Our laboratory customers run part-filled batches in thermal cyclers and throw away unused wells.
We want a low, non-skirted 96-well PCR plate, 0.2 mL class, that they can split into strips of eight.

1. The wells are in 8 rows and 12 columns at 9 mm pitch, to suit multichannel pipettes and racks.
2. Columns come off whole by hand, with no tool, at under 10 N. A loose strip shows which end is row H.
3. Reactions are 10 to 100 µL and must be visible.
4. Height is at most 17.5 mm. The outline stays within a standard microplate, 127.8 x 85.5 mm.
5. Wells seat against the walls of our reference cycler's pockets: 17° included angle, 5.6 mm mouth, 12 mm deep. Other blocks in the field have mouths up to 6.4 mm and depths down to 10 mm; tell us how the plate fares there.
6. Heat crosses the well wall within 1 s.
7. The heated lid presses with up to 300 N at 105 °C. Afterwards the wells may stick with 10 N in all, and the plate must lift out by hand.
8. It closes with our eight-cap strips (hollow plugs, 5.6 mm diameter, 2.5 mm deep, pressed in at up to 40 N each) or with adhesive film that peels at about 18 N across the plate.
9. An empty plate held level by one end column keeps no bend. With 100 µL in every well, the same holds when it is carried by both end columns.
10. It is used once, stored at -20 °C, may be autoclaved once at 121 °C, and is wiped with 70% ethanol and bleach. It must be free of DNA and nucleases.
11. Volume is 1,000,000 plates a year, at no more than 10 g each. The factory cost aim is €0.45 before packing.
12. We are a laboratory-ware maker with moulding, extrusion, thermoforming, printing, assembly and clean-room packing. Toolmakers, metalworkers, film converters and a sterilising contractor supply us.

# The design

**Strong enough to lift, weak enough to tear**

Two needs pull against each other. The joint between columns must part at under 10 N, yet carry the plate. At 8 g, eleven columns hanging from one end column weigh 0.072 N, with their centre 49.5 mm from the first joint: 3.6 N mm. With 100 µL in every well the plate weighs 17.6 g. Carried by both end columns, 99 mm apart, it sees 0.173 x 99 / 8 = 2.1 N mm at mid-span. The empty plate held by one end therefore sets the joint.

The largest load on one well is the 40 N that presses a cap home. The lid's 300 N is only 3.1 N a well on a full plate, but it acts hot, and on one loose strip alone it is 37.5 N a well.

**One moulding without a deck**

Twelve loose strips in a frame would separate easily, but that means twelve million strips a year to mould and place. The cost aim counts against it.

A continuous 1 mm deck with scored lines is the usual plate form. Filling the space between the rims adds about 2.3 g and takes the plate to 10.3 g, over the limit. A solid deck also grows about 1.1 mm over 99 mm between 20 and 95 °C, several times as much as a metal block, and drags the wells sideways.

I leave the deck out. Each well is a tube with a stiff rim. Slender links join the eight tubes of a strip, and small bridges join the strips.

**Polypropylene**

Polystyrene softens near 100 °C, so the lid and the autoclave exclude it. Polycarbonate bears the heat, but its density of 1.2 makes this shape 10.7 g, and it costs more. Medical polypropylene (PP) stands the heat, ethanol and bleach, and is clear enough in thin walls to show the sample. I work with 32 MPa yield and 1400 MPa stiffness at room temperature.

**The tear bridge**

Each bridge is two cones, point to point, across the 1.1 mm gap between rims. It is about 1.15 mm thick at the rim and 0.60 mm at the waist, so it parts midway and leaves short stubs.

The waist has 0.28 mm², which parts at 0.28 x 32 = 9.0 N. Eight waists in bending reach yield at 8 x 32 x π x 0.60³ / 32 = 5.4 N mm, against the 3.6 needed. Melt fronts meet in the bridges and may take off a fifth, which leaves 4.3. A 0.55 mm waist gives 4.2 N mm, but only 3.3 with a fifth off, and then creases. A 0.65 mm waist takes 10.6 N to tear.

**Links that make the tear run in turn**

Eight bridges pulled at once would need 72 N. The strip must flex so that they part one after another. A single straight bar between two rims would be only 1.1 mm long. I use two bars bowed outward, each with about 3.2 mm of free length, oval, 0.7 mm wide and 1.0 mm deep. They also let the tubes find their pockets.

A pair has 1.08 mm², 3.8 times a bridge, so the tear stays on its line. A flat tab, 5 mm wide and standing 4 mm beyond the rim, gives the fingers a hold at each end of every strip. The tabs bring the plate to 79 mm, inside the 85.5 mm outline. A low rib on the row H tab tells the ends apart.

**A short cone with a slim tip**

A common 21 mm tube is too tall. I make the plate 15.5 mm high and give the cone the pocket's 17°. It is 5.6 mm across at 11.5 mm above the tip, so in the reference pocket the walls touch and the tip clears the floor by nearly 0.5 mm.

The tip is a 2.5 mm ball. A ball of 3.1 mm would also suit a pocket 10 mm deep with a 5.6 mm mouth, but 10 µL would then stand about 2.2 mm deep instead of 2.9 mm. I choose the deeper pool for small samples; the poor fit in shallow blocks stays open.

The wall is 0.25 mm at the tip and 0.28 mm at the top of the cone. Taking thickness squared over a diffusivity of about 0.1 mm²/s, heat needs 0.6 to 0.8 s to cross it. A 0.4 mm wall would need 1.6 s.

Under a 40 N cap, the cone just above the pocket mouth has 4.65 mm² and sees 8.6 MPa.

**Mouth, bore and film land**

The mouth opens to 6.6 mm and leads the 5.6 mm plug into a 5.5 mm bore, which ends 2.5 mm down. Continuing the cone upward would leave 0.28 mm of wall at the end of the bore. A small shoulder and a 6.2 mm neck make it 0.36 mm, and the 7.9 mm rim adds hoop strength above.

The well holds 0.206 mL to the brim and 0.14 mL below a plug, so 100 µL leaves air.

Film sticks to a flat ring 0.44 mm wide on each rim. All the rings lie in one plane. Links are 0.2 mm lower, tabs 0.5 mm lower (0.3 mm at the rib), and the bridges stay below the plane throughout.

**Moulding it in one shot**

At a million a year, injection moulding suits 96 thin closed cones; thermoforming would stretch their walls unevenly. The tool parts 0.7 mm below the rim tops, where rims, links, bridges and tabs are all widest, so it needs no slides. Bores and necks have 0.5° of draft from polished steel. The rim diameter leaves 1.1 mm of steel between neighbours.

Gating at the cone tips would take 96 gates, each on a 0.25 mm wall. I gate on the end faces of the tabs instead. Twelve hot-runner nozzles each feed two tabs through a short runner, which keeps scrap low. Each strip fills from both ends, and melt runs from thick rim to thin cone. Each pocket is vented at its tip. A stripper plate pushes on rims, links and tabs, so no ejector marks the wells.

**From mould to bag**

Nothing is bought in for the plate and nothing is joined. A robot takes it out and cuts the runners flush. The plate cools flat, is checked for pinholes and is bagged in the clean room. Sterile stock is irradiated in the bag and needs a radiation-stable grade, as ordinary PP embrittles. Irradiation doesn't reliably remove DNA or nucleases, so clean moulding must keep them out.

**Check against the brief**

1. Grid: met, 8 x 12 at 9 mm. Tool shrinkage and warp are to be proved.
2. Tearing: 9.0 N by calculation, to be tested. A quick pull raises the yield of PP, and above 35 MPa the force passes 10 N; the waist must then shrink, for which item 9 leaves little room. Melt fronts meet in the bridges and may weaken them by a fifth, to 7.2 N. A strip peeled by its tab alone comes off curled; fingers should follow from rim to rim. The rib marks row H, but nothing stops the plate going in turned round.
3. Reactions: met for volume, with 0.14 mL under a cap. Visibility is to be tested.
4. Size: met, 106.9 x 79 x 15.5 mm.
5. Reference pocket: met. Other blocks: missed. A pocket 10 mm deep with a 5.6 mm mouth leaves 0.23 mm of air round the cone. Mouths above about 5.7 mm catch the shoulder or neck and leave up to 0.15 mm, even when deep enough. A 6.4 mm mouth only 10 mm deep leaves 0.6 mm. All these heat more slowly. Please tell us which of them count: the 3.1 mm ball would serve the first, wider mouths need another cone.
6. Wall heating: 0.8 s at the thickest part of the cone, to be tested. The liquid itself takes longer to follow.
7. Lid: 0.7 MPa in the cone above the pocket with a full plate; hot creep is to be tested. One loose strip alone would see 8.1 MPa, which hot PP is unlikely to bear, so spare strips must share the load; how many is to be worked out from the creep test. Unloading is to be tested: lifted by both rows of tabs, the tubes should let go in turn. If the last two go together, the pair of links between them sees about 3.4 N mm and yields at 4.3, or at 3.4 if the melt fronts that meet there take off a fifth. That leaves no margin, so the middle links must be thicker.
8. Caps: to be tested. At the narrow end of the bore a rigid plug would stretch the wall 2.3%, about 32 MPa and right at yield, so the hollow plug must take a share; we need its stiffness from you to work out how much. Film: to be tested. It must be peeled along the strips with the plate held down close behind, in a block or rack whose holes fit the 17° cones and keep them upright; the links then see about 1.5 x 3.2 / 2 = 2.4 N mm against 4.3 (3.4 at mid-strip). In plain round holes the tubes can tilt, and 1.5 N a strip at 4.5 mm from a pair of links is 6.8 N mm and bends them.
9. Carrying: to be tested. The joint sees 3.6 and 2.1 N mm against 5.4 by calculation, or 4.3 if the melt fronts take off a fifth. A filled plate held by one end column sees 7.8 N mm and keeps a bend. Robots need a rigid carrier.
10. Environment: the material suits the wipes and the autoclave, but plain PP turns brittle near 0 °C; if bridges snap at -20 °C, it takes a tougher copolymer. Cold handling, autoclave warp and cleanliness are to be tested.
11. Mass: met, 8 g. Cost: not costed; resin, machine time, tooling and labour before packing are to be summed against €0.45 before release. One material, one shot, short runners and no assembly serve it.

design.py (build123d, millimetres) builds the pieces and their assembly, and ends with product, the parts list, where each made piece names the folder of its shop programs. Its other words: bodies: what moves as one, the first standing still; lifted: off the floor for this move; order: each copy with the way it comes from, and how far; show: about six seconds of the product at work; limbs: a latch, tab or flap that bends as part of its piece; carries: the load of its use; yearly: how many are made in a year; spec: the ratings, loads, sizes and flows of such a product.

FILE: design.py
"""Tear-apart 96-well PCR plate, non-skirted, low profile, 0.2 mL: twelve strips of eight tubes in one moulding."""
from math import cos, pi, radians, sin, tan

from build123d import *


# Grid: mates with multichannel pipettes, cap strips, racks and cycler blocks
PITCH = 9
STRIPS = 12
WELLS = 8  # in a strip
HEIGHT = 15.5
PART_Z = 14.8  # parting plane: rims, links, bridges and tabs are widest here

CONE_ANGLE = 17  # included
TIP_D = 2.5
CONE_H = 12
SHOULDER = 0.5  # height of the step from cone to neck
WALL = 0.25  # at the tip, a little thicker toward the neck

# Neck and rim: the bore grips a strip cap's plug, the flat top takes sealing film.
# A well holds 0.2 mL when open, and 0.1 mL with room for air under a cap
NECK_D = 6.2
BORE_D = 5.5  # under the lead-in
MOUTH_D = 6.6
LEAD_IN = 1.1
PLUG = 2.5  # depth of a cap's plug, where the bore ends
RIM_D = 7.9
RIM_H = 1.3
RIM_EDGE = 0.15
RIM_DRAFT = 5
FLARE = 0.8  # height over which the neck widens into the rim
DRAFT = 2
FINE_DRAFT = 0.5  # polished steel: bores and necks

# Links: two slender bowed bars of oval section between the tubes of a strip
LINK_D = 6.1  # of their centre line
LINK_W = 0.7
LINK_H = 1
LINK_SIDES = 20  # the oval as a polygon

# Tabs: only the front one, at row H, has a rib, which tells the two ends of the plate and of each strip apart
TAB_W = 5
TAB_T = 1
TAB_Z = 15  # top face
TAB_REACH = 8  # from the end well's axis
TAB_R = 0.5
RIB_L = 3.6
RIB_W = 0.6
RIB_H = 0.2
RIB_INSET = 1

# Tear bridges: two cones, point to point, so that they part midway between two strips
BRIDGE_L = 1.4
BRIDGE_ROOT = 1.3
BRIDGE_WAIST = 0.6  # carries the plate even if melt fronts weaken it by a fifth

SLOPE = tan(radians(CONE_ANGLE / 2))
FINE_SLOPE = tan(radians(FINE_DRAFT))
END_X = (STRIPS - 1) * PITCH / 2
END_Y = (WELLS - 1) * PITCH / 2
TAB_Y = END_Y + TAB_REACH
PARTING = Plane.XY.offset(PART_Z)

# Handling
FOLD_UP = 90  # degrees, just short of where the rims of two strips meet
FOLD_DOWN = 26  # just short of where their tips meet
YIELD = 32  # MPa
TEAR_N = round(YIELD * pi * BRIDGE_WAIST**2 / 4, 1)  # parts one bridge
POCKET = 11.5  # depth of the cones in a rack, or in a block whose pockets have a mouth of 5.6
LID_N = 300  # heated lid, on all 96 rims
STICK_N = 10  # all 96 cones in the cooled block
PEEL_N = 1.5  # film, on one rim


def tip_arc(radius):
    """Half the section of the ball tip, from the axis up to where the cone leaves it."""
    return EllipticalCenterArc((0, TIP_D / 2), radius, radius, start_angle=-90, arc_size=90 - CONE_ANGLE / 2)


def make_tube():
    """One tube with its rim, solid, standing on its tip."""
    tip, lean, rim_z = TIP_D / 2, tan(radians(RIM_DRAFT)), HEIGHT - RIM_H
    cone = (tip / cos(radians(CONE_ANGLE / 2)) + (CONE_H - tip) * SLOPE, CONE_H)
    neck = (NECK_D / 2 - (rim_z - FLARE - CONE_H - SHOULDER) * FINE_SLOPE, CONE_H + SHOULDER)
    under = (RIM_D / 2 - (PART_Z - rim_z) * lean, rim_z)
    top = (RIM_D / 2 - (HEIGHT - PART_Z) * lean, HEIGHT)
    with BuildPart() as tube:
        with BuildSketch(Plane.XZ) as section:
            with BuildLine():
                ball = tip_arc(tip)
                Polyline(ball @ 1, cone, neck, (NECK_D / 2, rim_z - FLARE), under, (RIM_D / 2, PART_Z), top,
                         (0, HEIGHT), ball @ 0)
            make_face()
            chamfer(section.vertices().sort_by_distance(top)[0], RIM_EDGE)
        revolve(axis=Axis.Z)
    return tube.part


def make_well():
    """The room inside a tube: the thin-walled cone, the sealing bore and its lead-in."""
    with BuildPart() as well:
        with BuildSketch(Plane.XZ):
            with BuildLine():
                ball = tip_arc(TIP_D / 2 - WALL)
                Polyline(ball @ 1, (BORE_D / 2 - (PLUG - LEAD_IN) * FINE_SLOPE, HEIGHT - PLUG),
                         (BORE_D / 2, HEIGHT - LEAD_IN), (MOUTH_D / 2, HEIGHT), (0, HEIGHT), ball @ 0)
            make_face()
        revolve(axis=Axis.Z)
    return well.part


def make_link():
    """A ring whose two sides are the bars between two tubes; the rest lies inside the tubes."""
    turns = [2 * pi * k / LINK_SIDES for k in range(LINK_SIDES)]
    with BuildPart() as link:
        with BuildSketch(Plane.YZ), Locations((LINK_D / 2, PART_Z)):
            Polygon(*[(LINK_W / 2 * cos(a), LINK_H / 2 * sin(a)) for a in turns], align=None)
        revolve(axis=Axis.Z)
    return link.part


def make_strip():
    """Eight tubes along Y, with their links and two tabs."""
    tube, well, link = make_tube(), make_well(), make_link()
    with BuildPart() as strip:
        with BuildSketch(PARTING) as tabs:
            with GridLocations(0, END_Y + TAB_Y, 1, 2):
                RectangleRounded(TAB_W, TAB_REACH, TAB_R)
        extrude(amount=TAB_Z - PART_Z, taper=DRAFT)
        extrude(tabs.sketch, amount=TAB_Z - TAB_T - PART_Z, taper=DRAFT)
        with BuildSketch(Plane.XY.offset(TAB_Z)):
            with Locations((0, RIB_INSET - TAB_Y)):
                SlotOverall(RIB_L, RIB_W)
        extrude(amount=RIB_H, taper=DRAFT)
        with GridLocations(0, PITCH, 1, WELLS - 1):
            add(link)
        with GridLocations(0, PITCH, 1, WELLS):
            add(tube)
            add(well, mode=Mode.SUBTRACT)
    return strip.part


def make_bridge():
    """One tear bridge along X; its ends lie inside the rims."""
    end = BRIDGE_L / 2
    with BuildPart() as bridge:
        with BuildSketch(PARTING):
            Polygon((-end, 0), (end, 0), (end, BRIDGE_ROOT / 2), (0, BRIDGE_WAIST / 2), (-end, BRIDGE_ROOT / 2),
                    align=None)
        revolve(axis=Axis((0, 0, PART_Z), (1, 0, 0)))
    return bridge.part


def make_plate():
    """Twelve strips side by side, bridged at every rim."""
    strip, bridge = make_strip(), make_bridge()
    with BuildPart() as plate:
        with GridLocations(PITCH, 0, STRIPS, 1):
            add(strip)
        with GridLocations(PITCH, PITCH, STRIPS - 1, WELLS):
            add(bridge)
    return plate.part


if __name__ == "__main__":
    plate = make_plate()
    assembly = Compound(children=[
        Location((0, 0, 0)) * plate,  # Plate-1
    ])

hinge = [END_X - PITCH / 2, 0, PART_Z]  # the last strip's tear line
edge = [END_X + RIM_D / 2, -PITCH / 2, PART_Z]  # halfway along its free side
end_tab = [END_X, RIB_INSET - TAB_Y, TAB_Z]
# The plate is moved by both rows of tabs, a finger along each, so that no force crosses a tear line.
tabs = [PITCH / 2, -(END_Y + RIM_D / 2 + TAB_Y) / 2, TAB_Z]
mouth = [PITCH / 2, -END_Y, HEIGHT]
# The links flex as the strip is peeled, so that one bridge after another takes the whole pull
tear = [[0, 0], *[point for k in range(1, WELLS + 1) for point in ([k * PITCH - 1, TEAR_N], [k * PITCH, 0])]]
# Film is peeled along the strips, with the plate held down in its rack close behind the peel
peel = [[0, 0], [RIM_D / 2, STRIPS * PEEL_N], [2 * END_Y + RIM_D / 2, STRIPS * PEEL_N], [2 * END_Y + RIM_D, 0]]
WORKED, PLUG_GUESSED, USUAL = "worked", "worked, for a guessed plug", "estimated from usual values"


def act(name, at, by, curve, source, **move):
    """One thing that a user does; the curve gives newtons against travel."""
    return {"act": name, **move, "from": curve[0][0], "to": curve[-1][0], "grip": "Plate-1", "at": at,
            "by": by, "curve": curve, "source": source}


product = {
    "name": "Tear-apart 96-well PCR plate, non-skirted, low profile, 0.2 mL",
    "yearly": 1000000,
    "pieces": {"Plate": {"folder": "plate", "material": "PP medical", "finish": "clear"}},
    "bodies": {"plate": ["Plate-1"]},
    # All eleven tear lines fold alike; past 3 degrees the bridges yield and don't spring back, and in the end they part.
    "limbs": [{"name": "strip", "of": "Plate-1", "at": hinge, "axis": [0, -1, 0], "range": [-FOLD_DOWN, FOLD_UP],
               "lifted": True, "box": [[hinge[0], -TAB_Y - 1, -1], [END_X + PITCH, TAB_Y + 1, HEIGHT + 1]]}],
    "order": [{"put": ["Plate-1"]}],
    "show": [{"move": {"strip": FOLD_UP}, "seconds": 3}, {"move": {"strip": 0}, "seconds": 3}],
    # The lid's force is shared by 96 tubes, each borne by its own pocket; given as one load
    "carries": [{"on": ["Plate-1"], "newtons": LID_N}],
    "spec": {
        "size": [2 * END_X + RIM_D, 2 * TAB_Y, HEIGHT],
        "grams": 8,
        "mates": [["Plate-1", "pitch 9"]],
        "wetted": ["Plate-1"],
        "meets": ["water", "ethanol", "bleach", "autoclave"],
        "range_c": [-20, 121],
        "acts": [
            act("lift", tabs, ["weight"], [[0, 0], [1, 0.1], [30, 0.1]], WORKED, mate="bench"),
            act("crease strip", edge, ["strip"], [[0, 0], [3, 0.6], [6, 0.9], [20, 1.1], [FOLD_UP, 1.1]], WORKED,
                joint="strip", hold="Plate-1"),
            act("tear strip off", end_tab, ["tear bridges parting"], tear, WORKED,
                mate="neighbouring strip", hold="Plate-1"),
            act("stand in rack", tabs, ["cones rubbing in their holes"],
                [[0, 0], [POCKET - 1, 0.1], [POCKET, 1]], USUAL, mate="PCR rack"),
            act("strip cap close", mouth, ["plug stretching the bore by 0.1"],
                [[0, 0], [LEAD_IN, 25], [PLUG - 0.2, 12], [PLUG, 40]], PLUG_GUESSED, mate="8-cap strip", hold="Plate-1"),
            act("plate in nest", tabs, ["cones centring in their pockets", "links flexing"],
                [[0, 0], [POCKET - 1, 0.5], [POCKET, 5]], USUAL, mate="cycler block"),
            act("heated lid clamp", mouth, ["cones bedding into their pockets"],
                [[0, 0], [0.3, 50], [0.5, LID_N]], USUAL, mate="cycler lid"),
            act("plate out of nest", tabs, ["cones sticking in their pockets"],
                [[0, 0], [0.3, STICK_N], [1, 0.5], [POCKET, 0.1]], USUAL, mate="cycler block"),
            act("strip cap open", mouth, ["plug rubbing in the bore"],
                [[0, 0], [0.3, 16], [PLUG - LEAD_IN, 6], [PLUG, 0]], PLUG_GUESSED, mate="8-cap strip", hold="Plate-1"),
            act("seal peel", mouth, ["adhesive"], peel, USUAL, mate="sealing film", hold="Plate-1"),
        ],
    },
}
